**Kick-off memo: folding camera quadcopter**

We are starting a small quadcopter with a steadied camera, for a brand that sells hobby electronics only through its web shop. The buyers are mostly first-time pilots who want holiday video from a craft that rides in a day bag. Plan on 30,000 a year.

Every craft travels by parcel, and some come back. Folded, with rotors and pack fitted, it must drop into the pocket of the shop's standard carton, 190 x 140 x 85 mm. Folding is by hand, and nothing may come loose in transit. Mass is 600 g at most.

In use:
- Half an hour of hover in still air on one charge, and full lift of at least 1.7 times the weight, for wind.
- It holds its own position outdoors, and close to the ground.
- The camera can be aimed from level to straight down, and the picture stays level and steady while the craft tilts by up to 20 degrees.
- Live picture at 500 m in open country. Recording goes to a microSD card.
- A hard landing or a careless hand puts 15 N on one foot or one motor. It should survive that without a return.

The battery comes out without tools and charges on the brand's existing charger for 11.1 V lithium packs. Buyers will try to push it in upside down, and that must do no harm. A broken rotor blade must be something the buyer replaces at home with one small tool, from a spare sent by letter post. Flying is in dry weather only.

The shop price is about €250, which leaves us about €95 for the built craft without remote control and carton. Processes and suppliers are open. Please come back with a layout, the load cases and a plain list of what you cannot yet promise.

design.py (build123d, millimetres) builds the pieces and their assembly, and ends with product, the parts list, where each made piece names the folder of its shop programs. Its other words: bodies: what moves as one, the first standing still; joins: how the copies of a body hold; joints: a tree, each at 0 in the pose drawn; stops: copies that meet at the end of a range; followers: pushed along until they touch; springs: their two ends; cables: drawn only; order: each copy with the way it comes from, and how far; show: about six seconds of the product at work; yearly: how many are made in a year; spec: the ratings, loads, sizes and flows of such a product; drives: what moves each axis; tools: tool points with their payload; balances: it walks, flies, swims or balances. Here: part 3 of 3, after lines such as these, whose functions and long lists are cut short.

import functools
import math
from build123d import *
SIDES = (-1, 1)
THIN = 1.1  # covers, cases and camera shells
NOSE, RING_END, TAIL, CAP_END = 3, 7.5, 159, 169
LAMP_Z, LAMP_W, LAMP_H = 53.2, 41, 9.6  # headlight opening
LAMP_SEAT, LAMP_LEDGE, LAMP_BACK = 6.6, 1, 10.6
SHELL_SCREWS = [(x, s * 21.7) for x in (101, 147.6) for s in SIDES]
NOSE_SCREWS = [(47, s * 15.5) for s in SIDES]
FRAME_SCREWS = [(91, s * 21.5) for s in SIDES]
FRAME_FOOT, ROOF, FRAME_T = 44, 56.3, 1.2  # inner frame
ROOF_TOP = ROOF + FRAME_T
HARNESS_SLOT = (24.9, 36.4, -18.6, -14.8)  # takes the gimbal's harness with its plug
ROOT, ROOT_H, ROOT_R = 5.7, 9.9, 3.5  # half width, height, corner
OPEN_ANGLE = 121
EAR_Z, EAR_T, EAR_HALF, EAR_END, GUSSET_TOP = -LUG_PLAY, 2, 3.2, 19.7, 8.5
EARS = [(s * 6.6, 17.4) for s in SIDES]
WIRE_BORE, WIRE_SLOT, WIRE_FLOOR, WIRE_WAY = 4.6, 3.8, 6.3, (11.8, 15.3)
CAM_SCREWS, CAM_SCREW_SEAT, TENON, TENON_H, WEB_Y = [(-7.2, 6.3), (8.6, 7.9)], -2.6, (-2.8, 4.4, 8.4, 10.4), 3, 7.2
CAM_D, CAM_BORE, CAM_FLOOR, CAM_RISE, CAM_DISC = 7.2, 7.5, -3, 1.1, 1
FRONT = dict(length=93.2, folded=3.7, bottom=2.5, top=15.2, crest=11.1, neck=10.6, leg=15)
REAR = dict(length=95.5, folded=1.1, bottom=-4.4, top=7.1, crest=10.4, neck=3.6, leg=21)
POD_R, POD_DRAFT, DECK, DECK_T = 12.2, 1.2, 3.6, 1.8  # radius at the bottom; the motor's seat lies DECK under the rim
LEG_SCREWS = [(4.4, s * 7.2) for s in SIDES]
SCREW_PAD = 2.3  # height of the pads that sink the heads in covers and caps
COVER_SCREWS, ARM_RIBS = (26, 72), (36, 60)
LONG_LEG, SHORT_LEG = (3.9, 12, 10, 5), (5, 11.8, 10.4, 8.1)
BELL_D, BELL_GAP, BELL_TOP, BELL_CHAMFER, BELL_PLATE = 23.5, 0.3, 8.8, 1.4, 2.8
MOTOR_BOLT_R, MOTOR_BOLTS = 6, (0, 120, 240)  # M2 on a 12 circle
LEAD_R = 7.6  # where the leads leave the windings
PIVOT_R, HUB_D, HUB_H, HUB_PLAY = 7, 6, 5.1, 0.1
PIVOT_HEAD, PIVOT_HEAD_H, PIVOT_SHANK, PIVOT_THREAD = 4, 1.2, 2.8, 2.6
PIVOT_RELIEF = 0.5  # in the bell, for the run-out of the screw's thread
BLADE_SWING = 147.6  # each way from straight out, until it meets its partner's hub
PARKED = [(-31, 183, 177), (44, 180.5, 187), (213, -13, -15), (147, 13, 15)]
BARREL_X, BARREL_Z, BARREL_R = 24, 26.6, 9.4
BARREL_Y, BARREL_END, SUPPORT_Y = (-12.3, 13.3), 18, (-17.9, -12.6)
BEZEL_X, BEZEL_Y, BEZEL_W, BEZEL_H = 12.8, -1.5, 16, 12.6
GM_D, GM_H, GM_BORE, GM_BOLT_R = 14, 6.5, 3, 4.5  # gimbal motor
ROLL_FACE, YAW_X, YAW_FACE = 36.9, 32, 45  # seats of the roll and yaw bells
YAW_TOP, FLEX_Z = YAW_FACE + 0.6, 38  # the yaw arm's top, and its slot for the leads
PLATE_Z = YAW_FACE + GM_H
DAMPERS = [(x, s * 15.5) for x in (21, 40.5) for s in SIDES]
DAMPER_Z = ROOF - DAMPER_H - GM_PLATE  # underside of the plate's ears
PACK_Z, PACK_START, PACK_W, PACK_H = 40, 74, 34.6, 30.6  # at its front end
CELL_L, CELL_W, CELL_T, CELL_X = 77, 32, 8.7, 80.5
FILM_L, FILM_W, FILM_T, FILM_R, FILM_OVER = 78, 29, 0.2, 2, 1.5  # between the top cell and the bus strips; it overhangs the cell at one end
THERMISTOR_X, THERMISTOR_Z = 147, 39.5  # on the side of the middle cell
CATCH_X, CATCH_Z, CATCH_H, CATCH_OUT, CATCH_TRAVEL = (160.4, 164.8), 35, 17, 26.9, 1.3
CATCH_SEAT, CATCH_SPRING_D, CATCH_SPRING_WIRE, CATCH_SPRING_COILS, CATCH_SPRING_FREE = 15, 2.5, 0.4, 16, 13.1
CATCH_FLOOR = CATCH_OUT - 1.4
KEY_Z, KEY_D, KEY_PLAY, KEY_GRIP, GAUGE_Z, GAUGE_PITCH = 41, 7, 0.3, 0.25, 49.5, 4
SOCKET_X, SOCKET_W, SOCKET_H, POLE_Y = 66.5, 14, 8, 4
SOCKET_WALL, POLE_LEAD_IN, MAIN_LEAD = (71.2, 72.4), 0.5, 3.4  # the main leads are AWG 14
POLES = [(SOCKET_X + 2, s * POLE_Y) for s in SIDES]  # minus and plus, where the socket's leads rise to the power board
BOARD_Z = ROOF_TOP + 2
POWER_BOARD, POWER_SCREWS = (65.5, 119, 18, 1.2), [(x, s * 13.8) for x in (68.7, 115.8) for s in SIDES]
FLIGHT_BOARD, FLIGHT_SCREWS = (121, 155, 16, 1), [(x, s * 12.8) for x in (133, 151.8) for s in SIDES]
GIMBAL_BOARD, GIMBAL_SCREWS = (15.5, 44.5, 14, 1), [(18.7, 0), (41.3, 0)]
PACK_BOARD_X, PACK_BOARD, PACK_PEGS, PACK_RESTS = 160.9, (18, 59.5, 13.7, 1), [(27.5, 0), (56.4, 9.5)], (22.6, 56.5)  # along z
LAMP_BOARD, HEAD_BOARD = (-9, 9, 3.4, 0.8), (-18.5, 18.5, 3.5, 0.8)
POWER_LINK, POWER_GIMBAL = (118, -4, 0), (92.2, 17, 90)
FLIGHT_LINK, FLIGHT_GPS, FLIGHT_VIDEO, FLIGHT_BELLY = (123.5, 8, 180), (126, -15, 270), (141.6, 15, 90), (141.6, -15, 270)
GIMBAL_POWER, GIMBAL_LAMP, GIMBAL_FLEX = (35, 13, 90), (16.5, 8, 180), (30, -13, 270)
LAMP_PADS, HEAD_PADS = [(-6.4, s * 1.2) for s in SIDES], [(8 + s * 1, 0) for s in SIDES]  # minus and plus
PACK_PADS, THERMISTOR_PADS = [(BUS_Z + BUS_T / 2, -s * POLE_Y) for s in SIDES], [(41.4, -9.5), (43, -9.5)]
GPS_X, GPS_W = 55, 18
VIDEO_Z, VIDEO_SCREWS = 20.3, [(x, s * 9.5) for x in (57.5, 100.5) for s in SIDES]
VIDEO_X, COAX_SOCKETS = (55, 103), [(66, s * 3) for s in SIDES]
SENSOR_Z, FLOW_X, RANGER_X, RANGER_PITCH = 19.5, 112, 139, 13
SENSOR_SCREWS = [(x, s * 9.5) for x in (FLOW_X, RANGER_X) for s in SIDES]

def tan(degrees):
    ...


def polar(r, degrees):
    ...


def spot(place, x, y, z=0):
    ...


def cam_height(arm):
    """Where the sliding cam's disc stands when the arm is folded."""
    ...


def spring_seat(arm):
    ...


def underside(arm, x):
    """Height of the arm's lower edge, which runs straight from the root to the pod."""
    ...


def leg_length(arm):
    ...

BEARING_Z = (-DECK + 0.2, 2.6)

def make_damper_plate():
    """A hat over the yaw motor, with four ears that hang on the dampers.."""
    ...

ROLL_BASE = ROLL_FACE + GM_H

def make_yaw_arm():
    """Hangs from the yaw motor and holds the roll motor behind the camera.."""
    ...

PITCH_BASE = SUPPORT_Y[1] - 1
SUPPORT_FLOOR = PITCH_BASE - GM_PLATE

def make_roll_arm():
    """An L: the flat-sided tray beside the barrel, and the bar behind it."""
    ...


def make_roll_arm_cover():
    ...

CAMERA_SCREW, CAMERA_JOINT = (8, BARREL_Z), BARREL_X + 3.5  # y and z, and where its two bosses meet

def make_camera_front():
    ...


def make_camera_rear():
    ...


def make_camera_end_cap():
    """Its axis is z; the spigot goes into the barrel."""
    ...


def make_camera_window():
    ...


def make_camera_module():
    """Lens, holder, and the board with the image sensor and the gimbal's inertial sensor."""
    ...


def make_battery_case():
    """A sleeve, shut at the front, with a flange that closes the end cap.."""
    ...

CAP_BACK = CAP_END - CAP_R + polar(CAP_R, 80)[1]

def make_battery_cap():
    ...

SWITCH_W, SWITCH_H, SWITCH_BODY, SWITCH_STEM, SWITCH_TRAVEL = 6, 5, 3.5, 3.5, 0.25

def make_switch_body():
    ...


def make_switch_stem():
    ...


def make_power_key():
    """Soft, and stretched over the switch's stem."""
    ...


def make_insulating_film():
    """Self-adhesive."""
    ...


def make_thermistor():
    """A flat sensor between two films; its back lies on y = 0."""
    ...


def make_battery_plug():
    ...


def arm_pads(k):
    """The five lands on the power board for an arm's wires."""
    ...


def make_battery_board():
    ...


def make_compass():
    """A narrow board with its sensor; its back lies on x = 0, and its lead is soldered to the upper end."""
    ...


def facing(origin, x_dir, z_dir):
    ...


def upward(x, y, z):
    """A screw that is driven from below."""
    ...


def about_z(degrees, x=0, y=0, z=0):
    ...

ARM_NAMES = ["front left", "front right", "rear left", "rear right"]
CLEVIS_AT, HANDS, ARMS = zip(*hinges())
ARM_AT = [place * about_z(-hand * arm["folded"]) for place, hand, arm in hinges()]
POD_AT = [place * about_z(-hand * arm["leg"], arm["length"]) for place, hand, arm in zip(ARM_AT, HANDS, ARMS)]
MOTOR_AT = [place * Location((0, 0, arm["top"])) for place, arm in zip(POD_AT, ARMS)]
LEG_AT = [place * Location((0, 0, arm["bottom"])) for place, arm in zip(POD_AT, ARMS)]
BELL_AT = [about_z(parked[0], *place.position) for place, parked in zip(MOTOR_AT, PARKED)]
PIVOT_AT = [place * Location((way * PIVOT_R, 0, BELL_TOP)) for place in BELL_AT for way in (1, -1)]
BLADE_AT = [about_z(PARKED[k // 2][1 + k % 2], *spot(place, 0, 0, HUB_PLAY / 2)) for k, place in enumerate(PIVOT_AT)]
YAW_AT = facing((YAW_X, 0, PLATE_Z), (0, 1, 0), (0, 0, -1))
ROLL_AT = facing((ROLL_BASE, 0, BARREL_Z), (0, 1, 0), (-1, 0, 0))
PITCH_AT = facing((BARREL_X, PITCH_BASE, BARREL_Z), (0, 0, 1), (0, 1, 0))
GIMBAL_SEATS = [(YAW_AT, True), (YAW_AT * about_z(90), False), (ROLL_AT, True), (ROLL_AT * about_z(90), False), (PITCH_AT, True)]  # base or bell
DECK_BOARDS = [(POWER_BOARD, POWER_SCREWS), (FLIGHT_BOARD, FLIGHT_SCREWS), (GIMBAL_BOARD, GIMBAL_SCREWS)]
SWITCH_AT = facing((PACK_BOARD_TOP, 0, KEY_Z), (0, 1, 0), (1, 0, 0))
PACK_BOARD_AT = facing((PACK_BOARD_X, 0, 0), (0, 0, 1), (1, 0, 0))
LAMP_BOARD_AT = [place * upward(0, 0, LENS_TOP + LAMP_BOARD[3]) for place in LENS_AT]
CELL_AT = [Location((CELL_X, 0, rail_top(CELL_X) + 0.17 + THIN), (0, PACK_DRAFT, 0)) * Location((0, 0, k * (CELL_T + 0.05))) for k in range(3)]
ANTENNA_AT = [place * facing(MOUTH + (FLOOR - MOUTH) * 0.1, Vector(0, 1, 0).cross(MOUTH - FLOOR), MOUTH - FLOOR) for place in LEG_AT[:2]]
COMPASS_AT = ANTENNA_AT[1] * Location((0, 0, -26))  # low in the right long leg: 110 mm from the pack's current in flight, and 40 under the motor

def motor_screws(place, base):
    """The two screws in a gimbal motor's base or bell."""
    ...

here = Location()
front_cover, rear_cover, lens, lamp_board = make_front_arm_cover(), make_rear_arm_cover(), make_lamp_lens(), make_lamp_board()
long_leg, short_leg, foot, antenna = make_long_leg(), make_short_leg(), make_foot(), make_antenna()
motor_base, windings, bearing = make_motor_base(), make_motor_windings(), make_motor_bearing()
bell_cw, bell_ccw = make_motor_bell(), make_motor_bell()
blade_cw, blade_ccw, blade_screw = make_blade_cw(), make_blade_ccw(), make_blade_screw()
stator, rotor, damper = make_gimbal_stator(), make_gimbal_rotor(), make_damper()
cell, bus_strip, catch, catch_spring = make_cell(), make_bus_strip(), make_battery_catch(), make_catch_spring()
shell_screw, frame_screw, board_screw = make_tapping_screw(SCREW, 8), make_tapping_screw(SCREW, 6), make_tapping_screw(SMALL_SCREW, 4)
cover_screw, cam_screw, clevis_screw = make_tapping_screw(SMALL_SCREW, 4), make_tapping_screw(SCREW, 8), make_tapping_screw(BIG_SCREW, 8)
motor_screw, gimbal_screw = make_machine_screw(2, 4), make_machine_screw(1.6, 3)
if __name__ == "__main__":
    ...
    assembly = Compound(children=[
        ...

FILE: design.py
        *[place * lamp_board for place in LAMP_BOARD_AT],  # Lamp board
        *[place * long_leg for place in LEG_AT[:2]],  # Long leg
        *[place * short_leg for place in LEG_AT[2:]],  # Short leg
        *[place * Location(((LONG_LEG if arm is FRONT else SHORT_LEG)[3], 0, -leg_length(arm))) * foot for place, arm in zip(LEG_AT, ARMS)],  # Foot
        *[place * antenna for place in ANTENNA_AT],  # Antenna
        COMPASS_AT * make_compass(),  # Compass-1
        *[place * motor_base for place in MOTOR_AT],  # Motor base
        *[place * windings for place in MOTOR_AT],  # Motor windings
        *[place * Location((0, 0, z)) * bearing for place in MOTOR_AT for z in BEARING_Z],  # Motor bearing
        *[BELL_AT[k] * bell_cw for k in (0, 3)],  # Clockwise bell
        *[BELL_AT[k] * bell_ccw for k in (1, 2)],  # Anticlockwise bell
        *[BLADE_AT[k] * blade_cw for k in (0, 1, 6, 7)],  # Clockwise blade
        *[BLADE_AT[k] * blade_ccw for k in (2, 3, 4, 5)],  # Anticlockwise blade
        *[place * blade_screw for place in PIVOT_AT],  # Blade screw
        *[Location((x, y, DAMPER_Z)) * damper for x, y in DAMPERS],  # Damper
        here * make_damper_plate(),  # Damper plate-1
        *[place * stator for place in (YAW_AT, ROLL_AT, PITCH_AT)],  # Gimbal stator
        *[place * rotor for place in (YAW_AT * about_z(90), ROLL_AT * about_z(90), PITCH_AT)],  # Gimbal rotor
        here * make_yaw_arm(),  # Yaw arm-1
        here * make_roll_arm(),  # Roll arm-1
        here * make_roll_arm_cover(),  # Roll arm cover-1
        here * make_camera_front(),  # Camera front-1
        here * make_camera_rear(),  # Camera rear-1
        facing((BARREL_X, BARREL_Y[1], BARREL_Z), (0, 0, 1), (0, 1, 0)) * make_camera_end_cap(),  # Camera end cap-1
        here * make_camera_window(),  # Camera window-1
        here * make_camera_module(),  # Camera module-1
        here * make_battery_case(),  # Battery case-1
        here * make_battery_cap(),  # Battery cap-1
        here * make_battery_plug(),  # Battery plug-1
        *[place * cell for place in CELL_AT],  # Cell
        CELL_AT[2] * Location((FILM_L / 2 - FILM_OVER, 0, CELL_T)) * make_insulating_film(),  # Insulating film-1
        *[Location((0, y, 0)) * bus_strip for _, y in POLES],  # Bus strip
        Location((THERMISTOR_X, CELL_W / 2, THERMISTOR_Z)) * make_thermistor(),  # Thermistor-1
        PACK_BOARD_AT * make_battery_board(),  # Battery board-1
        SWITCH_AT * make_switch_body(),  # Switch body-1
        SWITCH_AT * make_switch_stem(),  # Switch stem-1
        SWITCH_AT * make_power_key(),  # Power key-1
        *[Location((0, 0, CATCH_Z), (90 - 90 * s, 0, 0)) * catch for s in SIDES],  # Battery catch
        *[facing((sum(CATCH_X) / 2, s * (CATCH_SEAT + 0.02), CATCH_Z), (1, 0, 0), (0, s, 0)) * catch_spring for s in SIDES],  # Catch spring
        *[upward(x, y, FRAME_FOOT - 1.5) * shell_screw for x, y in SHELL_SCREWS],  # Shell screw
        *[place * Location((x, hand * y, EAR_Z + EAR_T)) * clevis_screw for place, hand in zip(CLEVIS_AT, HANDS) for x, y in EARS],  # Clevis screw
        *[Location((x, y, FRAME_FOOT + FRAME_T)) * frame_screw for x, y in FRAME_SCREWS],  # Frame screw
        *[upward(x, y, ROOF) * frame_screw for x, y in NOSE_SCREWS],  # Frame screw
        *[Location((x, y, BOARD_Z + board[3])) * board_screw for board, screws in DECK_BOARDS for x, y in screws],  # Board screw
        *[Location((x, y, z + 1)) * board_screw for screws, z in ((VIDEO_SCREWS, VIDEO_Z), (SENSOR_SCREWS, SENSOR_Z)) for x, y in screws],  # Board screw
        *[place * upward(x, 0, underside(arm, x) + SCREW_PAD - THIN) * cover_screw for place, arm in zip(ARM_AT, ARMS) for x in COVER_SCREWS],  # Cover screw
        *[place * upward(x, y, SCREW_PAD - THIN) * cover_screw for place in LEG_AT for x, y in LEG_SCREWS],  # Cover screw
        *[place * upward(x, hand * y, CAM_SCREW_SEAT) * cam_screw for place, hand in zip(CLEVIS_AT, HANDS) for x, y in CAM_SCREWS],  # Cam screw
        facing((CAMERA_JOINT + THIN, *CAMERA_SCREW), (0, 1, 0), (1, 0, 0)) * cover_screw,  # Cover screw
        *[place * upward(*polar(MOTOR_BOLT_R, a), -DECK - DECK_T) * motor_screw for place in MOTOR_AT for a in MOTOR_BOLTS],  # Motor screw
        *[place * gimbal_screw for at, base in GIMBAL_SEATS for place in motor_screws(at, base)],  # Gimbal screw
    ])


def copies(name, first, last=None):
    return [f"{name}-{k}" for k in range(first, (last or first) + 1)]


def made(name, material, finish, **more):
    return {name: {"folder": name.lower().replace(" ", "_"), "material": material, "finish": finish, **more}}


def tapped(d, pitch, holes, start, end):
    return [{"male": False, "d": d, "pitch": pitch, "from": [x, y, start], "to": [x, y, end]} for x, y in holes]


def put(names, way=None, travel=30, **more):
    step = {"put": [names] if isinstance(names, str) else names}
    return {**step, **({"from": list(way), "travel": travel} if way else {}), **more}


UP, DOWN, AHEAD, ASTERN, LEFT, RIGHT = (0, 0, 1), (0, 0, -1), (-1, 0, 0), (1, 0, 0), (0, -1, 0), (0, 1, 0)
BLACK, MATT = "#2b2b2d plastic", "#232325 plastic"
# 6 A is a burst rating; in hover the motor draws 1.5 A, and it stands in its rotor's wash
MOTOR = "brushless outrunner motor 1805, 1500 KV, 11.1 V, 6 A, two M2 blade holes, bell dark or light grey"
GIMBAL_MOTOR = "brushless gimbal motor 1103, hollow shaft, ball bearings, Hall sensors, 5 V 0.5 A"
SWITCH = "tactile switch 6 x 6 x 5, surface mount, 1.6 N"
GM_HOLES = [(s * GM_BOLT_R, 0) for s in SIDES]
ARM_COPIES = ["Front left arm-1", "Front right arm-1", "Rear left arm-1", "Rear right arm-1"]
CLEVIS_COPIES = ["Clevis-1", "Mirrored clevis-1", "Mirrored clevis-2", "Clevis-2"]
CAM_COPIES = ["Fixed cam-1", "Mirrored fixed cam-1", "Mirrored fixed cam-2", "Fixed cam-2"]
COVER_COPIES = copies("Front arm cover", 1, 2) + copies("Rear arm cover", 1, 2)
LEG_COPIES = copies("Long leg", 1, 2) + copies("Short leg", 1, 2)
BLADE_COPIES = copies("Clockwise blade", 1, 2) + copies("Anticlockwise blade", 1, 4) + copies("Clockwise blade", 3, 4)
BELL_COPIES = ["Clockwise bell-1", "Anticlockwise bell-1", "Anticlockwise bell-2", "Clockwise bell-2"]
BLADE_NAMES = [f"{name} {which} blade" for name in ARM_NAMES for which in ("outer", "inner")]
SPIN = (-1, 1, 1, -1)  # seen from above; diagonal partners turn alike
OPEN = {f"{name} fold": round(OPEN_ANGLE - arm["folded"], 1) for name, arm in zip(ARM_NAMES, ARMS)}
SPREAD = {name: (PARKED[k // 2][0] + 180 * (k % 2) - PARKED[k // 2][1 + k % 2] + 180) % 360 - 180 for k, name in enumerate(BLADE_NAMES)}
RELEASED = {"left catch": CATCH_TRAVEL, "right catch": CATCH_TRAVEL}
PRESSED = {f"Battery catch-{k}": [0, -s * CATCH_TRAVEL, 0] for k, s in enumerate(SIDES, 1)}

pieces = {
    **made("Lower body", "PC-ABS", BLACK), **made("Top shell", "PC-ABS", BLACK), **made("Inner frame", "PC-ABS V0", MATT),
    **made("Headlight grille", "ABS", "chrome"), **made("Headlight diffuser", "PC", "white plastic"),
    **made("Clevis", "PA6-GF30", BLACK), **made("Mirrored clevis", "PA6-GF30", BLACK),
    **made("Fixed cam", "PA6-GF30", BLACK), **made("Mirrored fixed cam", "PA6-GF30", BLACK),

    **made("Sliding cam", "acetal (POM)", "white plastic"), **made("Hinge spring", "spring steel", "steel"),
    **{k: v for copy in ARM_COPIES for k, v in made(copy[:-2], "PA6-GF30", BLACK).items()},
    **made("Front arm cover", "PA6-GF30", BLACK), **made("Rear arm cover", "PA6-GF30", BLACK), **made("Lamp lens", "PC", "white plastic"),
    **made("Long leg", "PC-ABS", BLACK), **made("Short leg", "PC-ABS", BLACK), **made("Foot", "TPE", "#77787a rubber"),
    **made("Clockwise blade", "PA6-GF30", "#303034 plastic"), **made("Anticlockwise blade", "PA6-GF30", "#e4e5e7 plastic"),
    **made("Blade screw", "bolt steel 23MnB4", "blackened steel",
           threads=[{"male": True, "d": 2, "pitch": 0.4, "from": [0, 0, 0], "to": [0, 0, -PIVOT_THREAD]}]),
    **made("Damper", "silicone", "grey rubber"), **made("Damper plate", "PA6-GF30", MATT), **made("Yaw arm", "PA6-GF30", BLACK),
    **made("Roll arm", "PA6-GF30", BLACK), **made("Roll arm cover", "PC-ABS", MATT),
    **made("Camera front", "PC-ABS", BLACK), **made("Camera rear", "PC-ABS", BLACK), **made("Camera end cap", "PC-ABS", BLACK),
    **made("Battery case", "PC-ABS V0", MATT), **made("Battery cap", "PC-ABS V0", BLACK), **made("Battery catch", "PC-ABS", BLACK),
    **made("Catch spring", "stainless steel 304", "stainless steel"), **made("Power key", "TPE", "#232325 rubber"),
    **made("Heat sink", "aluminium 6063-T6", "black anodised"), **made("Bus strip", "copper", "tin"), **made("Insulating film", "PET", "white plastic"),
    **{k: v for name in ("Power", "Flight", "Gimbal", "Battery", "Lamp", "Headlight") for k, v in made(f"{name} board", "FR4", "green").items()},
    "Motor base": {"bought": MOTOR, "material": "aluminium", "finish": "black anodised", "grams": 1.6,
                   "threads": tapped(2, 0.4, [polar(MOTOR_BOLT_R, a) for a in MOTOR_BOLTS], -DECK, 2.4 - DECK)},
    "Motor windings": {"bought": MOTOR, "material": "copper on silicon steel", "finish": "copper", "grams": 8.4},
    "Motor bearing": {"bought": MOTOR, "material": "bearing steel", "finish": "steel", "grams": 0.25},
    # each hand of blade has the colour of its bells
    **{f"{way} bell": {"bought": MOTOR, "material": "aluminium and steel", "finish": f"{colour} paint", "grams": 8.5,
                       "threads": tapped(2, 0.4, [(s * PIVOT_R, 0) for s in SIDES], BELL_TOP - PIVOT_RELIEF, BELL_TOP - BELL_PLATE)}
       for way, colour in (("Clockwise", "#303034"), ("Anticlockwise", "#e4e5e7"))},
    "Gimbal stator": {"bought": GIMBAL_MOTOR, "material": "copper on silicon steel",
                      "finish": "black anodised", "grams": 2.8, "threads": tapped(1.6, 0.35, GM_HOLES, 0, 2.4)},
    "Gimbal rotor": {"bought": GIMBAL_MOTOR, "material": "aluminium and steel", "finish": "black anodised",
                     "grams": 2.4, "threads": tapped(1.6, 0.35, GM_HOLES, GM_H, 4.5)},
    "Camera module": {"bought": "camera module 4K with lens and inertial sensor, 3.3 V 0.5 W",
                      "material": "PC and glass", "finish": "#55585e plastic", "grams": 3},
    "Camera window": {"bought": "cover glass 13 x 10 x 0.55", "material": "glass", "finish": "clear", "grams": 0.2},
    "GPS module": {"bought": "GPS module with 18 mm patch antenna, 5 V 0.2 W", "material": "ceramic", "finish": "#d9c3a0 plastic", "grams": 8},
    "Compass": {"bought": "three-axis compass module on a lead, 5 V 0.01 W", "material": "FR4", "finish": "#1d3f73 plastic", "grams": 0.2},
    "Thermistor": {"bought": "film NTC thermistor 10k on two leads", "material": "polyimide", "finish": "amber plastic", "grams": 0.05},
    "Video module": {"bought": "Wi-Fi video module with microSD socket, 5 V 2.5 W", "material": "FR4", "finish": "#1d3f73 plastic", "grams": 10},
    "Flow camera": {"bought": "optical flow module, 5 V 0.1 W", "material": "FR4", "finish": "black plastic", "grams": 2},
    "Ultrasonic ranger": {"bought": "ultrasonic ranging module, 40 kHz, 5 V 0.1 W", "material": "FR4", "finish": "aluminium", "grams": 4},
    "Antenna": {"bought": "printed dipole antenna, self-adhesive, on coaxial lead", "material": "FR4", "finish": "black plastic", "grams": 0.3},
    "Cell": {"bought": "lithium-ion pouch cell 873277, 3.7 V, 3100 mAh, 10 C", "material": "aluminium laminate", "finish": "aluminium", "grams": 55},
    "Battery plug": {"bought": "blade battery connector, female, 2 poles, 30 A", "material": "PA6", "finish": "black plastic", "grams": 1.8},
    "Battery socket": {"bought": "blade battery connector, male, 2 poles, 30 A", "material": "PA6", "finish": "black plastic", "grams": 2.2},
    "Switch body": {"bought": SWITCH, "material": "pa6", "finish": "black plastic", "grams": 0.25},
    "Switch stem": {"bought": SWITCH, "material": "pom", "finish": "grey plastic", "grams": 0.03},
    "Hinge shim": {"bought": "ptfe shim washer 8.2 x 11 x 0.2", "material": "PTFE", "finish": "black plastic", "grams": 0.02},
    "Clevis screw": {"bought": "TAPPING 2x8"},
    "Shell screw": {"bought": "TAPPING 1.7x8"}, "Frame screw": {"bought": "TAPPING 1.7x6"}, "Board screw": {"bought": "TAPPING 1.4x4"},
    "Cover screw": {"bought": "TAPPING 1.4x4", "finish": "blackened steel"}, "Cam screw": {"bought": "TAPPING 1.7x8", "finish": "blackened steel"},
    "Motor screw": {"bought": "ISO7045 M2x4"}, "Gimbal screw": {"bought": "ISO7045 M1.6x3", "finish": "blackened steel"},
}
bodies = {
    "fuselage": ["Lower body-1"],
    "yaw": ["Gimbal rotor-1", "Yaw arm-1", "Gimbal stator-2", *copies("Gimbal screw", 3, 6)],
    "roll": ["Gimbal rotor-2", "Roll arm-1", "Roll arm cover-1", "Gimbal stator-3", *copies("Gimbal screw", 7, 10)],
    "camera": ["Gimbal rotor-3", "Camera front-1", "Camera rear-1", "Camera end cap-1", "Camera window-1", "Camera module-1", "Cover screw-17"],
    "battery": ["Battery case-1", "Battery cap-1", "Battery plug-1", *copies("Cell", 1, 3), "Battery board-1",
                "Switch body-1", *copies("Bus strip", 1, 2), "Insulating film-1", "Thermistor-1", *copies("Catch spring", 1, 2)],
    "left catch": ["Battery catch-1"], "right catch": ["Battery catch-2"], "key": ["Switch stem-1", "Power key-1"],
}
joins = [["Headlight grille-1", "Headlight diffuser-1", "glue"],
         ["Headlight diffuser-1", "Lower body-1", "glue"], ["Headlight board-1", "Headlight diffuser-1", "glue"],
         ["GPS module-1", "Inner frame-1", "glue"], ["Heat sink-1", "Video module-1", "glue"], ["Battery socket-1", "Inner frame-1", "glue"],
         # a damper's buttons are pulled through their holes and spring out behind them
         *[[damper, other, "snap"] for damper in copies("Damper", 1, 4) for other in ("Inner frame-1", "Damper plate-1")],
         # the roll arm's cover sits on adhesive film, and peels off the pitch motor's screws
         ["Roll arm cover-1", "Roll arm-1", "glue"], ["Gimbal rotor-3", "Camera front-1", "glue"], ["Camera module-1", "Camera front-1", "glue"],
         ["Camera window-1", "Camera front-1", "glue"], ["Camera end cap-1", "Camera front-1", "glue"],
         # the pack is closed by ultrasonic welding, and its cells lie on adhesive tape
         ["Battery cap-1", "Battery case-1", "weld"], ["Battery plug-1", "Battery case-1", "glue"],
         ["Cell-1", "Battery case-1", "glue"], ["Cell-2", "Cell-1", "glue"], ["Cell-3", "Cell-2", "glue"], ["Insulating film-1", "Cell-3", "glue"],
         ["Thermistor-1", "Cell-2", "glue"], *[[cell, "Battery board-1", "solder"] for cell in copies("Cell", 1, 3)],
         *[[strip, end, "solder"] for strip in copies("Bus strip", 1, 2) for end in ("Battery board-1", "Battery plug-1")],
         ["Switch body-1", "Battery board-1", "solder"], ["Power key-1", "Switch stem-1", "press"],
         # this glue is thread locker: a dry patch on the blade screws, liquid on the other screws that go into metal
         *[[f"Blade screw-{k + 1}", BELL_COPIES[k // 2], "glue"] for k in range(8)],
         *[[f"Motor screw-{k + 1}", f"Motor base-{k // 3 + 1}", "glue"] for k in range(12)],
         *[[f"Gimbal screw-{k + 1}", f"Gimbal {('stator', 'rotor')[k // 2 % 2]}-{k // 4 + 1}", "glue"] for k in range(10)]]
joints = [
    {"name": "gimbal yaw", "type": "hinge", "on": "fuselage", "moves": "yaw",
     "at": [YAW_X, 0, YAW_FACE], "axis": UP, "range": [-20, 20], "after": OPEN},
    {"name": "gimbal roll", "type": "hinge", "on": "yaw", "moves": "roll", "at": [ROLL_FACE, 0, BARREL_Z], "axis": ASTERN, "range": [-30, 30]},
    {"name": "gimbal pitch", "type": "hinge", "on": "roll", "moves": "camera",
     "at": [BARREL_X, PITCH_BASE, BARREL_Z], "axis": LEFT, "range": [-35, 115]},  # level to straight down, with room for the craft's tilt
    {"name": "battery", "type": "slide", "on": "fuselage", "moves": "battery", "at": [TAIL, 0, PACK_Z],
     "axis": ASTERN, "range": [0, TAIL - PACK_START + 5], "comes_out": True, "after": RELEASED},
    *[{"name": name, "type": "slide", "on": "battery", "moves": name, "at": [sum(CATCH_X) / 2, s * CATCH_OUT, CATCH_Z],
       "axis": [0, -s, 0], "range": [0, CATCH_TRAVEL]} for name, s in zip(RELEASED, SIDES)],
    {"name": "power key", "type": "slide", "on": "battery", "moves": "key", "at": [CAP_BACK, 0, KEY_Z], "axis": AHEAD, "range": [0, SWITCH_TRAVEL]},
]
# 6.8 mN m an ampere in 10 ohms: 0.0034 N m at 5 V. The roll axis, the worst balanced, asks 0.0008
drives = [{"joint": f"gimbal {axis}", "by": [f"Gimbal stator-{k}", f"Gimbal rotor-{k}"], "rated": 0.002, "peak": 0.0034, "speed": 100}
          for k, axis in enumerate(("yaw", "roll", "pitch"), 1)]
springs = [{"copy": f"Catch spring-{k}", "from": ["battery", [sum(CATCH_X) / 2, s * CATCH_SEAT, CATCH_Z]],
            "to": [name, [sum(CATCH_X) / 2, s * CATCH_FLOOR, CATCH_Z]]}
           for k, (name, s) in enumerate(zip(RELEASED, SIDES), 1)]
stops, followers, arm_steps = [], [], []

for k, (name, hand, arm) in enumerate(zip(ARM_NAMES, HANDS, ARMS)):
    n, fold = k + 1, f"{name} fold"
    motor = [f"Motor base-{n}", f"Motor windings-{n}", *copies("Motor bearing", 2 * n - 1, 2 * n)]
    motor_bolts = copies("Motor screw", 3 * n - 2, 3 * n)
    cover_bolts, leg_bolts = copies("Cover screw", 2 * n - 1, 2 * n), copies("Cover screw", 2 * n + 7, 2 * n + 8)
    aerial = ["Compass-1"] * (k == 1) + [f"Antenna-{n}"] * (arm is FRONT)
    bodies[f"{name} arm"] = [ARM_COPIES[k], COVER_COPIES[k], LEG_COPIES[k],
                             *(f"{piece}-{n}" for piece in ("Foot", "Lamp lens", "Lamp board", "Hinge spring", "Hinge shim")),
                             *motor, *motor_bolts, *cover_bolts, *leg_bolts, *aerial]
    bodies[f"{name} cam"] = [f"Sliding cam-{n}"]
    bodies[f"{name} rotor"] = [BELL_COPIES[k], *copies("Blade screw", 2 * n - 1, 2 * n)]
    joins += [[f"Foot-{n}", LEG_COPIES[k], "snap"], [COVER_COPIES[k], ARM_COPIES[k], "glue"],
              [f"Lamp lens-{n}", COVER_COPIES[k], "glue"], [f"Lamp board-{n}", f"Lamp lens-{n}", "glue"],
              *([copy, LEG_COPIES[k], "glue"] for copy in aerial)]
    blades = BLADE_NAMES[2 * k:2 * k + 2]
    joints += [
        {"name": fold, "type": "hinge", "on": "fuselage", "moves": f"{name} arm",
         "at": spot(ARM_AT[k], 0, 0, ROOT_H / 2), "axis": [0, 0, -hand], "range": [0, OPEN[fold]],
         "holds_by": [f"Sliding cam-{n}", CAM_COPIES[k]], "lifted": True},
        {"name": f"{name} detent", "type": "slide", "on": f"{name} arm", "moves": f"{name} cam",
         "at": spot(ARM_AT[k], 0, 0, cam_height(arm)), "axis": UP, "range": [-0.3, 0.75]},
        {"name": f"{name} rotor", "type": "hinge", "on": f"{name} arm",
         "moves": f"{name} rotor", "at": spot(MOTOR_AT[k], 0, 0), "axis": [0, 0, SPIN[k]],
         "after": {**OPEN, **{blade: SPREAD[blade] for blade in blades}}}]
    for j in (2 * k, 2 * k + 1):
        bodies[BLADE_NAMES[j]] = [BLADE_COPIES[j]]
        swing = [round(SPREAD[BLADE_NAMES[j]] + s * BLADE_SWING, 1) for s in SIDES]
        joints.append({"name": BLADE_NAMES[j], "type": "hinge", "on": f"{name} rotor",
                       "moves": BLADE_NAMES[j], "at": spot(PIVOT_AT[j], 0, 0, HUB_H / 2), "axis": UP,
                       "range": swing, "after": {**OPEN, BLADE_NAMES[j ^ 1]: SPREAD[BLADE_NAMES[j ^ 1]]}})
        stops += [{"joint": BLADE_NAMES[j], "at": angle, "between": [BLADE_COPIES[j], BLADE_COPIES[j ^ 1]]} for angle in swing]
    stops += [{"joint": fold, "at": angle, "between": [ARM_COPIES[k], CLEVIS_COPIES[k]]} for angle in (0, OPEN[fold])]
    followers.append({"joint": f"{name} detent", "between": [f"Sliding cam-{n}", CAM_COPIES[k]], "toward": -1})
    springs.append({"copy": f"Hinge spring-{n}", "from": [f"{name} arm", spot(ARM_AT[k], 0, 0, spring_seat(arm))],
                    "to": [f"{name} cam", spot(ARM_AT[k], 0, 0, cam_height(arm) + CAM_DISC)]})
    # 6.4 mN m an ampere: 0.014 N m in hover at 2.2 A (1.5 A from the pack), 0.035 in a burst at 5.5 A; 12,000 rpm
    drives.append({"joint": f"{name} rotor", "by": [f"Motor windings-{n}", BELL_COPIES[k]], "rated": 0.02, "peak": 0.035, "speed": 72000})
    arm_steps += [
        {"group": f"{name} leg", "steps": [put(LEG_COPIES[k]), put(f"Foot-{n}", DOWN, 8),
                                           *(put(copy, spot(Location((0, 0, 0), ANTENNA_AT[k].orientation), 0, 0, 1), 45) for copy in aerial)]},
        {"group": f"{name} cover", "steps": [put(COVER_COPIES[k]), put(f"Lamp lens-{n}", UP, 8), put(f"Lamp board-{n}", UP, 8)]},
        {"group": f"{name} limb", "steps": [put(ARM_COPIES[k]), put([*motor, BELL_COPIES[k]], UP, 15),
                                            put(motor_bolts, DOWN, 15), put(f"@{name} cover", DOWN, 12), put(cover_bolts, DOWN, 10),
                                            put(f"@{name} leg", DOWN, 10), put(leg_bolts, DOWN, 10), put(f"Hinge shim-{n}", UP, 5)]},
        # built upside down: all drops into the clevis, and the lower lug squeezes the spring as it is screwed home
        {"group": f"{name} hinge", "steps": [put(CLEVIS_COPIES[k]), put(f"@{name} limb", DOWN, 16), put(f"Hinge spring-{n}", DOWN, 12),
                                             put(f"Sliding cam-{n}", DOWN, 8), put(CAM_COPIES[k], DOWN, 8),
                                             put(copies("Cam screw", 2 * n - 1, 2 * n), DOWN, 12)]}]

order = [
    *arm_steps,
    {"group": "camera", "steps": [put("Camera front-1"), put("Camera window-1", AHEAD, 5),
                                  put("Camera module-1", ASTERN, 15), put(["Gimbal stator-3", "Gimbal rotor-3"], ASTERN, 15),
                                  put("Camera rear-1", ASTERN, 15), put("Cover screw-17", ASTERN, 12), put("Camera end cap-1", RIGHT, 8)]},
    {"group": "roll link", "steps": [put("Roll arm-1"), put(["Gimbal stator-2", "Gimbal rotor-2"], ASTERN, 8),
                                     put(copies("Gimbal screw", 7, 8), AHEAD, 8), put("@camera", path=[[0, 2, 0], [-30, 0, 0]]),
                                     put(copies("Gimbal screw", 9, 10), LEFT, 8), put("Roll arm cover-1", LEFT, 5)]},
    {"group": "gimbal", "steps": [put("Yaw arm-1"), put(["Gimbal stator-1", "Gimbal rotor-1"], UP, 8),
                                  put(copies("Gimbal screw", 3, 4), DOWN, 8), put("Damper plate-1", UP, 8),
                                  put(copies("Gimbal screw", 1, 2), UP, 8), put("@roll link", AHEAD, 30),
                                  put(copies("Gimbal screw", 5, 6), ASTERN, 8), put(copies("Damper", 1, 4), UP, 6)]},
    # the dampers' tails are pulled through the frame in the open, before the boards cover it
    {"group": "deck", "steps": [put("Inner frame-1"), put("Battery socket-1", DOWN, 15), put("@gimbal", DOWN, 12), put("GPS module-1", UP, 10),
                                put(["Power board-1", "Flight board-1", "Gimbal board-1"], UP, 10), put(copies("Board screw", 1, 10), UP, 10)]},
    {"group": "headlight", "steps": [put("Headlight diffuser-1"), put("Headlight board-1", ASTERN, 5), put("Headlight grille-1", AHEAD, 5)]},
    {"group": "video", "steps": [put("Video module-1"), put("Heat sink-1", DOWN, 8)]},
    {"group": "key board", "steps": [put("Battery board-1"), put(["Switch body-1", "Switch stem-1"], ASTERN, 8), put("Power key-1", ASTERN, 8)]},
    *[{"group": f"sprung {name}", "steps": [put(f"Battery catch-{k}"), put(f"Catch spring-{k}", (0, -s, 0), 12)]}
      for k, (name, s) in enumerate(zip(RELEASED, SIDES), 1)],
    {"group": "pack end", "steps": [put("Battery cap-1"), *(put(f"@sprung {name}", AHEAD, 12) for name in RELEASED)]},
    # tabs, strips and thermistor are soldered in the open; then the whole core slides into the case
    {"group": "pack core", "steps": [put("Cell-1"), put("Cell-2", UP, 10), put("Cell-3", UP, 10), put("Insulating film-1", UP, 5),
                                     put("Thermistor-1", RIGHT, 5), put("@key board", ASTERN, 8),
                                     put(copies("Bus strip", 1, 2), path=[[-4, 0, 0], [0, 0, 20]]), put("Battery plug-1", AHEAD, 8)]},
    {"group": "pack front", "steps": [put("Battery case-1"), put("@pack core", ASTERN, 95)]},
    {"group": "pack", "steps": [put("@pack end"), put("@pack front", AHEAD, 15, aside=PRESSED)]},
    {"group": "craft", "steps": [
        put("Lower body-1"), put("@headlight", AHEAD, 15),
        put("@video", UP, 50), put(["Flow camera-1", "Ultrasonic ranger-1"], UP, 50), put(copies("Board screw", 11, 18), UP, 45),
        *[put(f"@{ARM_NAMES[k]} hinge", LEFT if k % 2 == 0 else RIGHT, 30) for k in (2, 3, 0, 1)], put(copies("Clevis screw", 1, 8), UP, 45),
        # the arms' wires are then laid on the power board's lands and soldered from above
        put("@deck", UP, 50), put(copies("Frame screw", 1, 2), UP, 25),
        put("Top shell-1", UP, 30), put(copies("Shell screw", 1, 4), DOWN, 45), put(copies("Frame screw", 3, 4), DOWN, 50),
        # the rear blades are swung in under the front lugs
        *[step for j, turn in ((1, 0), (0, 0), (3, 0), (2, 0), (5, -45), (4, -45), (7, 45), (6, 45))
          for step in (put(BLADE_COPIES[j], UP, 12, **({"turn": {"at": spot(PIVOT_AT[j], 0, 0), "axis": UP, "angle": turn}} if turn else {})),
                       put(f"Blade screw-{j + 1}", UP, 12))]]},
    # it is the pack that is pushed into the craft, while the hooks' ramps press its catches in
    put("@pack"), put("@craft", AHEAD, 95, aside=PRESSED),
]
show = [{"move": {name: OPEN[name] for name in list(OPEN)[:2]}, "seconds": 0.9},
        {"move": {name: OPEN[name] for name in list(OPEN)[2:]}, "seconds": 0.9},
        {"move": SPREAD, "seconds": 0.7}, {"light": True, "seconds": 0.2},
        *[{"move": {**{f"{name} rotor": 720 * turn for name in ARM_NAMES}, "gimbal yaw": yaw, "gimbal roll": roll, "gimbal pitch": pitch},
           "seconds": 1.1, "steady": True}
          for turn, (yaw, roll, pitch) in enumerate(((15, 15, 20), (-15, -15, 45), (0, 0, 90)), 1)]]


def wire(d, finish, *way):
    """A cable along corners, rounded to a little over three diameters. A body's name among them holds for the corners after it."""
    corners, body = [], "fuselage"
    for item in way:
        if isinstance(item, str):
            body = item
        else:
            corners.append((body, Vector(item)))
    headings = [(q - p).normalized() for (_, p), (_, q) in zip(corners, corners[1:])]
    through = [(*corners[0], headings[0])]
    for (body, p), before, after in zip(corners[1:], headings, headings[1:]):
        lead = max(3.2 * d * tan(before.get_angle(after) / 2), 0.6)
        through += [(body, p - before * lead, before), (body, p + after * lead, after)]
    through.append((*corners[-1], headings[-1]))
    return {"d": d, "finish": f"{finish} plastic",
            "through": [[body, [round(v, 2) for v in p], [round(v, 3) for v in heading]] for body, p, heading in through]}


def twin(*way):
    """A lead with plugs; of its cores, only the two for the supply are drawn, and not the plugs"""
    points = [Vector(p) for p in way]
    ends = {0: (points[1] - points[0]).normalized(), len(points) - 1: (points[-1] - points[-2]).normalized()}
    beside = Vector(0.22, 0.22, 0.22)
    offsets = [beside - ends[k] * beside.dot(ends[k]) if k in ends else beside for k in range(len(points))]
    return [wire(0.6, finish, *(p + offset * s for p, offset in zip(points, offsets))) for s, finish in zip(SIDES, ("black", "red"))]


def mouth(socket, board, out=0.0, height=1.5):
    """A point in front of a socket's mouth."""
    x, y, facing_way = socket
    return *(u + v for u, v in zip((x, y), polar(out, facing_way))), BOARD_Z + board[3] + height


def arm_wires(k):
    """Two lamp wires and three phases, in a front arm the antenna's lead, and in the right one the compass's:
    along the channel, up the hinge's axis and inward through the upper lug."""
    arm, hand, limb, side = ARMS[k], HANDS[k], f"{ARM_NAMES[k]} arm", SIDES[k % 2]
    channel = lambda x, y, height: spot(ARM_AT[k], x, hand * y, underside(arm, x) + height)
    lane = lambda y, level: [channel(76, y, 3.3 + level), channel(64, y, 4.9 + level), channel(23, y, 4.9 + level)]

    def hinge(y, row, inside):
        """The bundle lies in two rows; the lower one takes the outside of both bends."""
        (low, high), across = HINGE_ROWS[row], row - 0.5
        rise = spot(CLEVIS_AT[k], -y, hand * across, high)
        return [channel(12, y, low), channel(across, y, low), "fuselage", rise, (rise[0], side * inside, rise[2])]

    def to_board(y, row, d, pad):
        way, z = hinge(y, row, RISER_Y - row * 0.9), BOARD_Z + POWER_BOARD[3] + d / 2
        x, inside, _ = way[-1]
        riser = [(x, inside, ROOF - 8), (x - 7, side * (LANE_Y + 1.2 - row * 0.9), z + 1 + y)] if arm is REAR else []
        return [*way, *riser, (pad[0], side * LANE_Y, z + 0.3), (pad[0], pad[1] - side, z)]

    pads, found = arm_pads(k), []
    lamp = sorted(LAMP_PADS, key=lambda p: hand * (ARM_AT[k].inverse() * LAMP_BOARD_AT[k] * Location(p)).position.Y)
    for j, (x, y) in enumerate(lamp):
        beside, pole = (-3.4, -2.4)[j], LAMP_PADS.index((x, y))
        found.append(wire(0.6, ("black", "red")[pole], limb, spot(LAMP_BOARD_AT[k], x, y), spot(LAMP_BOARD_AT[k], x, y, -2.2),
                          channel(34, beside, 6.4), channel(23, beside, 6.4), *to_board(0.65 * j - 0.4, 1, 0.6, pads[pole])))
    for j, (y, level, finish) in enumerate(((3.6, 1.1, "white"), (3.6, 0, "red"), (2.4, 0, "black"))):
        lead = (-LEAD_R, hand * (2.4 - y - level + 1.1))
        found.append(wire(1, finish, limb, spot(POD_AT[k], *lead, arm["top"] - 0.9), spot(POD_AT[k], *lead, arm["bottom"] + 3.3 + level),
                          *lane(y, level), *to_board(1.05 * (1 - j), 0, 1, pads[2 + j])))
    if arm is FRONT:
        socket, way = COAX_SOCKETS[k], hinge(1.05, 1, RISER_Y - 0.6)
        found.append(wire(0.8, "grey", limb, spot(ANTENNA_AT[k], 0.8, 0), spot(ANTENNA_AT[k], 0.8, 0, 7), *lane(2.4, 1.1), *way,
                          (*way[-1][:2], VIDEO_Z + 10), (*socket, VIDEO_Z + 10), (*socket, VIDEO_Z + 2.4)))
    if k == 1:  # four cores in one jacket
        found.append(wire(0.8, "black", limb, spot(COMPASS_AT, 1, 0), spot(COMPASS_AT, 1, 0, 1.2), spot(COMPASS_AT, 2.6, 0, 6),
                          spot(ANTENNA_AT[k], 3, -hand * 1.5, 7), *lane(-3.4, 0.2), *hinge(-1.15, 1, RISER_Y + 0.2),
                          (GPS_X + 5, 14, ROOF_TOP + 2.4), (GPS_X + 5, GPS_W / 2 + 1, ROOF_TOP + 2.4)))
    return found


def gimbal_way(lane, end):
    """Down the yaw motor's shaft, behind the roll motor and through its shaft, along the roll arm into its tray, and through the pitch motor's shaft;
    end: how many of these items. On each axis the lead runs straight for 10 mm or more, and only twists."""
    behind, before, tray = ROLL_BASE + 4, ROLL_FACE - 2.7, SUPPORT_FLOOR - 1.1
    return [(YAW_X, lane, UNDER_ROOF), "yaw", (YAW_X, lane, FLEX_Z), (behind, lane, FLEX_Z), (behind, lane, BARREL_Z), "roll", (before, 0, BARREL_Z + lane),
            (before, tray, BARREL_Z + lane), (BARREL_X, tray, BARREL_Z + lane), "camera", (BARREL_X, BEZEL_Y - 4.4, BARREL_Z + lane)][:end]


def from_flex_socket(lane):
    """Out of the gimbal board's socket, and down through the frame's slot in a loop that leaves the dampers free."""
    x, y, z = mouth(GIMBAL_FLEX, GIMBAL_BOARD, 0, 0.8)
    out = HARNESS_SLOT[2] + 1.6
    return [(x + lane, y, z), (x + lane, out, z), (x + lane, out, UNDER_ROOF - 0.6), (x + lane, -10, UNDER_ROOF + 0.3)]


def down_the_side(socket, x):
    """From a socket at the flight board's side down to the notch in the battery's rail."""
    out = mouth(socket, FLIGHT_BOARD, BESIDE_SKIRT - abs(socket[1]))
    return [mouth(socket, FLIGHT_BOARD), out, (x, out[1], SENSOR_Z + 2.6)]


RISER_Y, BESIDE_SKIRT, LANE_Y, OVER_Z = 21.7, 20.4, 19, 65.4  # beside the battery, along the power board's edge, and over its parts
HINGE_ROWS = ((WIRE_FLOOR + 0.55, WIRE_WAY[1] - 0.9), (WIRE_FLOOR + 1.7, WIRE_WAY[0] + 1.5))  # heights in the root and in the lug
BELLY_Z, UNDER_ROOF = SENSOR_Z + 2.6, ROOF - 1.2
# Rails
#   Pack: three cells, 11.1 V (12.6 full), 6 A in hover, 24 A peak. Tabs -> slots of the battery board (monitor, shunt, two cut-off transistors,
#     30 A fuse) -> two bus strips of 2.4 mm2 -> blade plug and socket -> two leads of AWG 14 -> power board. The thermistor lies on the middle cell.
#     Pulled out, the pack is charged through the same plug. The power key tells the pack's processor to switch the cut-off transistors,
#     and with them all drives.
#   5 V, 3 A: step-down converter on the power board. Feeds arm lamps 0.1 A, gimbal and headlight 1.6 A peak, and through the link the flight board,
#     video module 0.5 A, GPS, compass, flow camera and ranger 0.1 A.
#   3.3 V, 0.15 A each: linear regulators on the flight and gimbal boards. The camera module takes its 3.3 V from the video module.
# Drives and inputs
#   Rotor motors: one sensorless controller and six transistors each on the power board (12 A), three 1.0 wires an arm, soldered to marked lands;
#     speed commands by the link from the flight board. The link's lead is crossed, pin 1 to pin 10; the gimbal's runs pin to pin.
#   Gimbal motors and their Hall sensors: three bridges (1.3 A) on the gimbal board, and a round lead of seven AWG 34 cores each.
#     The camera's inertial sensor has a fourth lead, of four cores, through all three shafts. The four end on one paddle in the board's 20-way socket,
#     which passes the frame's slot; their other ends are threaded bare, and then soldered.
#   Camera module: a bundle of 20 micro-coax to the video module. It is threaded first; its slim plugs pass a bore of 3 lengthwise.
#   Antennas: a coaxial lead in each front arm. Compass: a lead through the front right arm to the GPS module's second socket.
#   GPS and video module: a socket of the flight board each. Flow camera and ranger: the two branches of a third lead.
cables = [
    *[cable for k in range(4) for cable in arm_wires(k)],
    *[wire(0.4, "white", "battery", (THERMISTOR_X + 7, CELL_W / 2 + 0.25, THERMISTOR_Z + s * 0.8),
           (CELL_X + CELL_L - 1, CELL_W / 2 + 0.25, THERMISTOR_Z + s * 0.8),
           (PACK_BOARD_X - 1.5, -y, z), (PACK_BOARD_X, -y, z)) for s, (z, y) in zip(SIDES, THERMISTOR_PADS)],
    *[wire(MAIN_LEAD, finish, (x, y, PACK_Z + SOCKET_H / 2), (x, y, BOARD_Z)) for finish, (x, y) in zip(("black", "red"), POLES)],
    # the link's sockets stand side by side, each with 10 mm free before it; the lead loops over them
    *twin(mouth(POWER_LINK, POWER_BOARD), mouth(POWER_LINK, POWER_BOARD, 7), (*mouth(POWER_LINK, POWER_BOARD, 7)[:2], OVER_Z + 1),
          (*mouth(FLIGHT_LINK, FLIGHT_BOARD, 7)[:2], OVER_Z + 1), mouth(FLIGHT_LINK, FLIGHT_BOARD, 7), mouth(FLIGHT_LINK, FLIGHT_BOARD)),
    *twin(mouth(POWER_GIMBAL, POWER_BOARD), mouth(POWER_GIMBAL, POWER_BOARD, 3.2, 2),
          mouth(GIMBAL_POWER, GIMBAL_BOARD, 6.5, 2), mouth(GIMBAL_POWER, GIMBAL_BOARD)),
    *twin(mouth(FLIGHT_GPS, FLIGHT_BOARD), mouth(FLIGHT_GPS, FLIGHT_BOARD, 3.5), (119, -16, OVER_Z - 1), (108, -8, OVER_Z),
          (70, -8, OVER_Z), (GPS_X + 2, -16, ROOF_TOP + 2.4), (GPS_X + 2, -GPS_W / 2 - 1, ROOF_TOP + 2.4)),
    *twin(*down_the_side(FLIGHT_VIDEO, 125.5), (125.5, 5.5, BELLY_Z), (114, 5.5, BELLY_Z), (108, 0, BELLY_Z), (VIDEO_X[1], 0, BELLY_Z)),
    *twin(*down_the_side(FLIGHT_BELLY, 126.5), (127.5, -3, BELLY_Z)),
    *twin(*down_the_side(FLIGHT_BELLY, 125), (122.5, 0, BELLY_Z), (FLOW_X + 6.5, 0, BELLY_Z)),
    *[wire(0.6, finish, (GIMBAL_LAMP[0], GIMBAL_LAMP[1] + s / 2, 62),
           (13.6, GIMBAL_LAMP[1] + s / 2, 62), (13.6, x, LAMP_Z), (LAMP_BACK + HEAD_BOARD[3], x, LAMP_Z))
      for s, finish, (x, _) in zip(SIDES, ("black", "red"), HEAD_PADS)],
    # yaw, roll and pitch motor, inertial sensor, and image sensor
    wire(0.9, "black", *from_flex_socket(-3), (YAW_X - 12, 0, UNDER_ROOF + 0.6), (YAW_X - 12, 0, PLATE_Z - 1.7), (YAW_X - GM_D / 2, 0, PLATE_Z - 1.7)),
    wire(0.9, "black", *from_flex_socket(-1), (YAW_X - 1, 0, UNDER_ROOF), "yaw", (YAW_X - 1, 0, FLEX_Z - 0.9),
         (ROLL_BASE - 1.6, 0, FLEX_Z - 0.9), (ROLL_BASE - 1.6, 0, BARREL_Z + GM_D / 2)),
    wire(0.9, "black", *from_flex_socket(1), *gimbal_way(-1, 7), (ROLL_FACE - 2.7, PITCH_BASE - 0.45, BARREL_Z - 1),
         (BARREL_X + GM_D / 2 - 0.5, PITCH_BASE - 0.45, BARREL_Z - 1)),
    wire(0.7, "black", *from_flex_socket(3), *gimbal_way(0.95, 11)),
    wire(1.1, "grey", (VIDEO_X[0] + 1.8, 0, VIDEO_Z + 3), (VIDEO_X[0] + 1.8, 0, UNDER_ROOF - 3), (YAW_X + 12, 0, UNDER_ROOF), *gimbal_way(0, 11)),
]

# Each rotor lifts 1.3 N at 8,600 rpm and 2.6 N at 12,000. A hand or a hard landing: 15 N, three times the weight, on one pod or foot
loads = [*[{"on": ARM_COPIES[k], "newtons": 15, "way": way, "at": spot(POD_AT[k], 0, 0, ARMS[k]["top"] - DECK)}
           for k, way in ((0, DOWN), (0, UP), (2, UP))],
         {"on": LEG_COPIES[0], "newtons": 15, "way": AHEAD, "at": spot(LEG_AT[0], LONG_LEG[3], 0, -leg_length(FRONT))}]

product = {
    "name": "Folding camera quadcopter", "yearly": 30000, "balances": True,
    "pieces": pieces, "bodies": bodies, "joins": joins, "joints": joints,
    "stops": stops, "followers": followers, "springs": springs, "drives": drives,
    "tools": [{"on": "Camera window-1", "at": [BEZEL_X, BEZEL_Y, BARREL_Z], "payload_kg": 0}],
    "cables": cables, "order": order, "show": show,
    "spec": {"grams": 538, "volts": 11.1, "watts": 66, "run_hours": 0.5, "loads": loads},
}
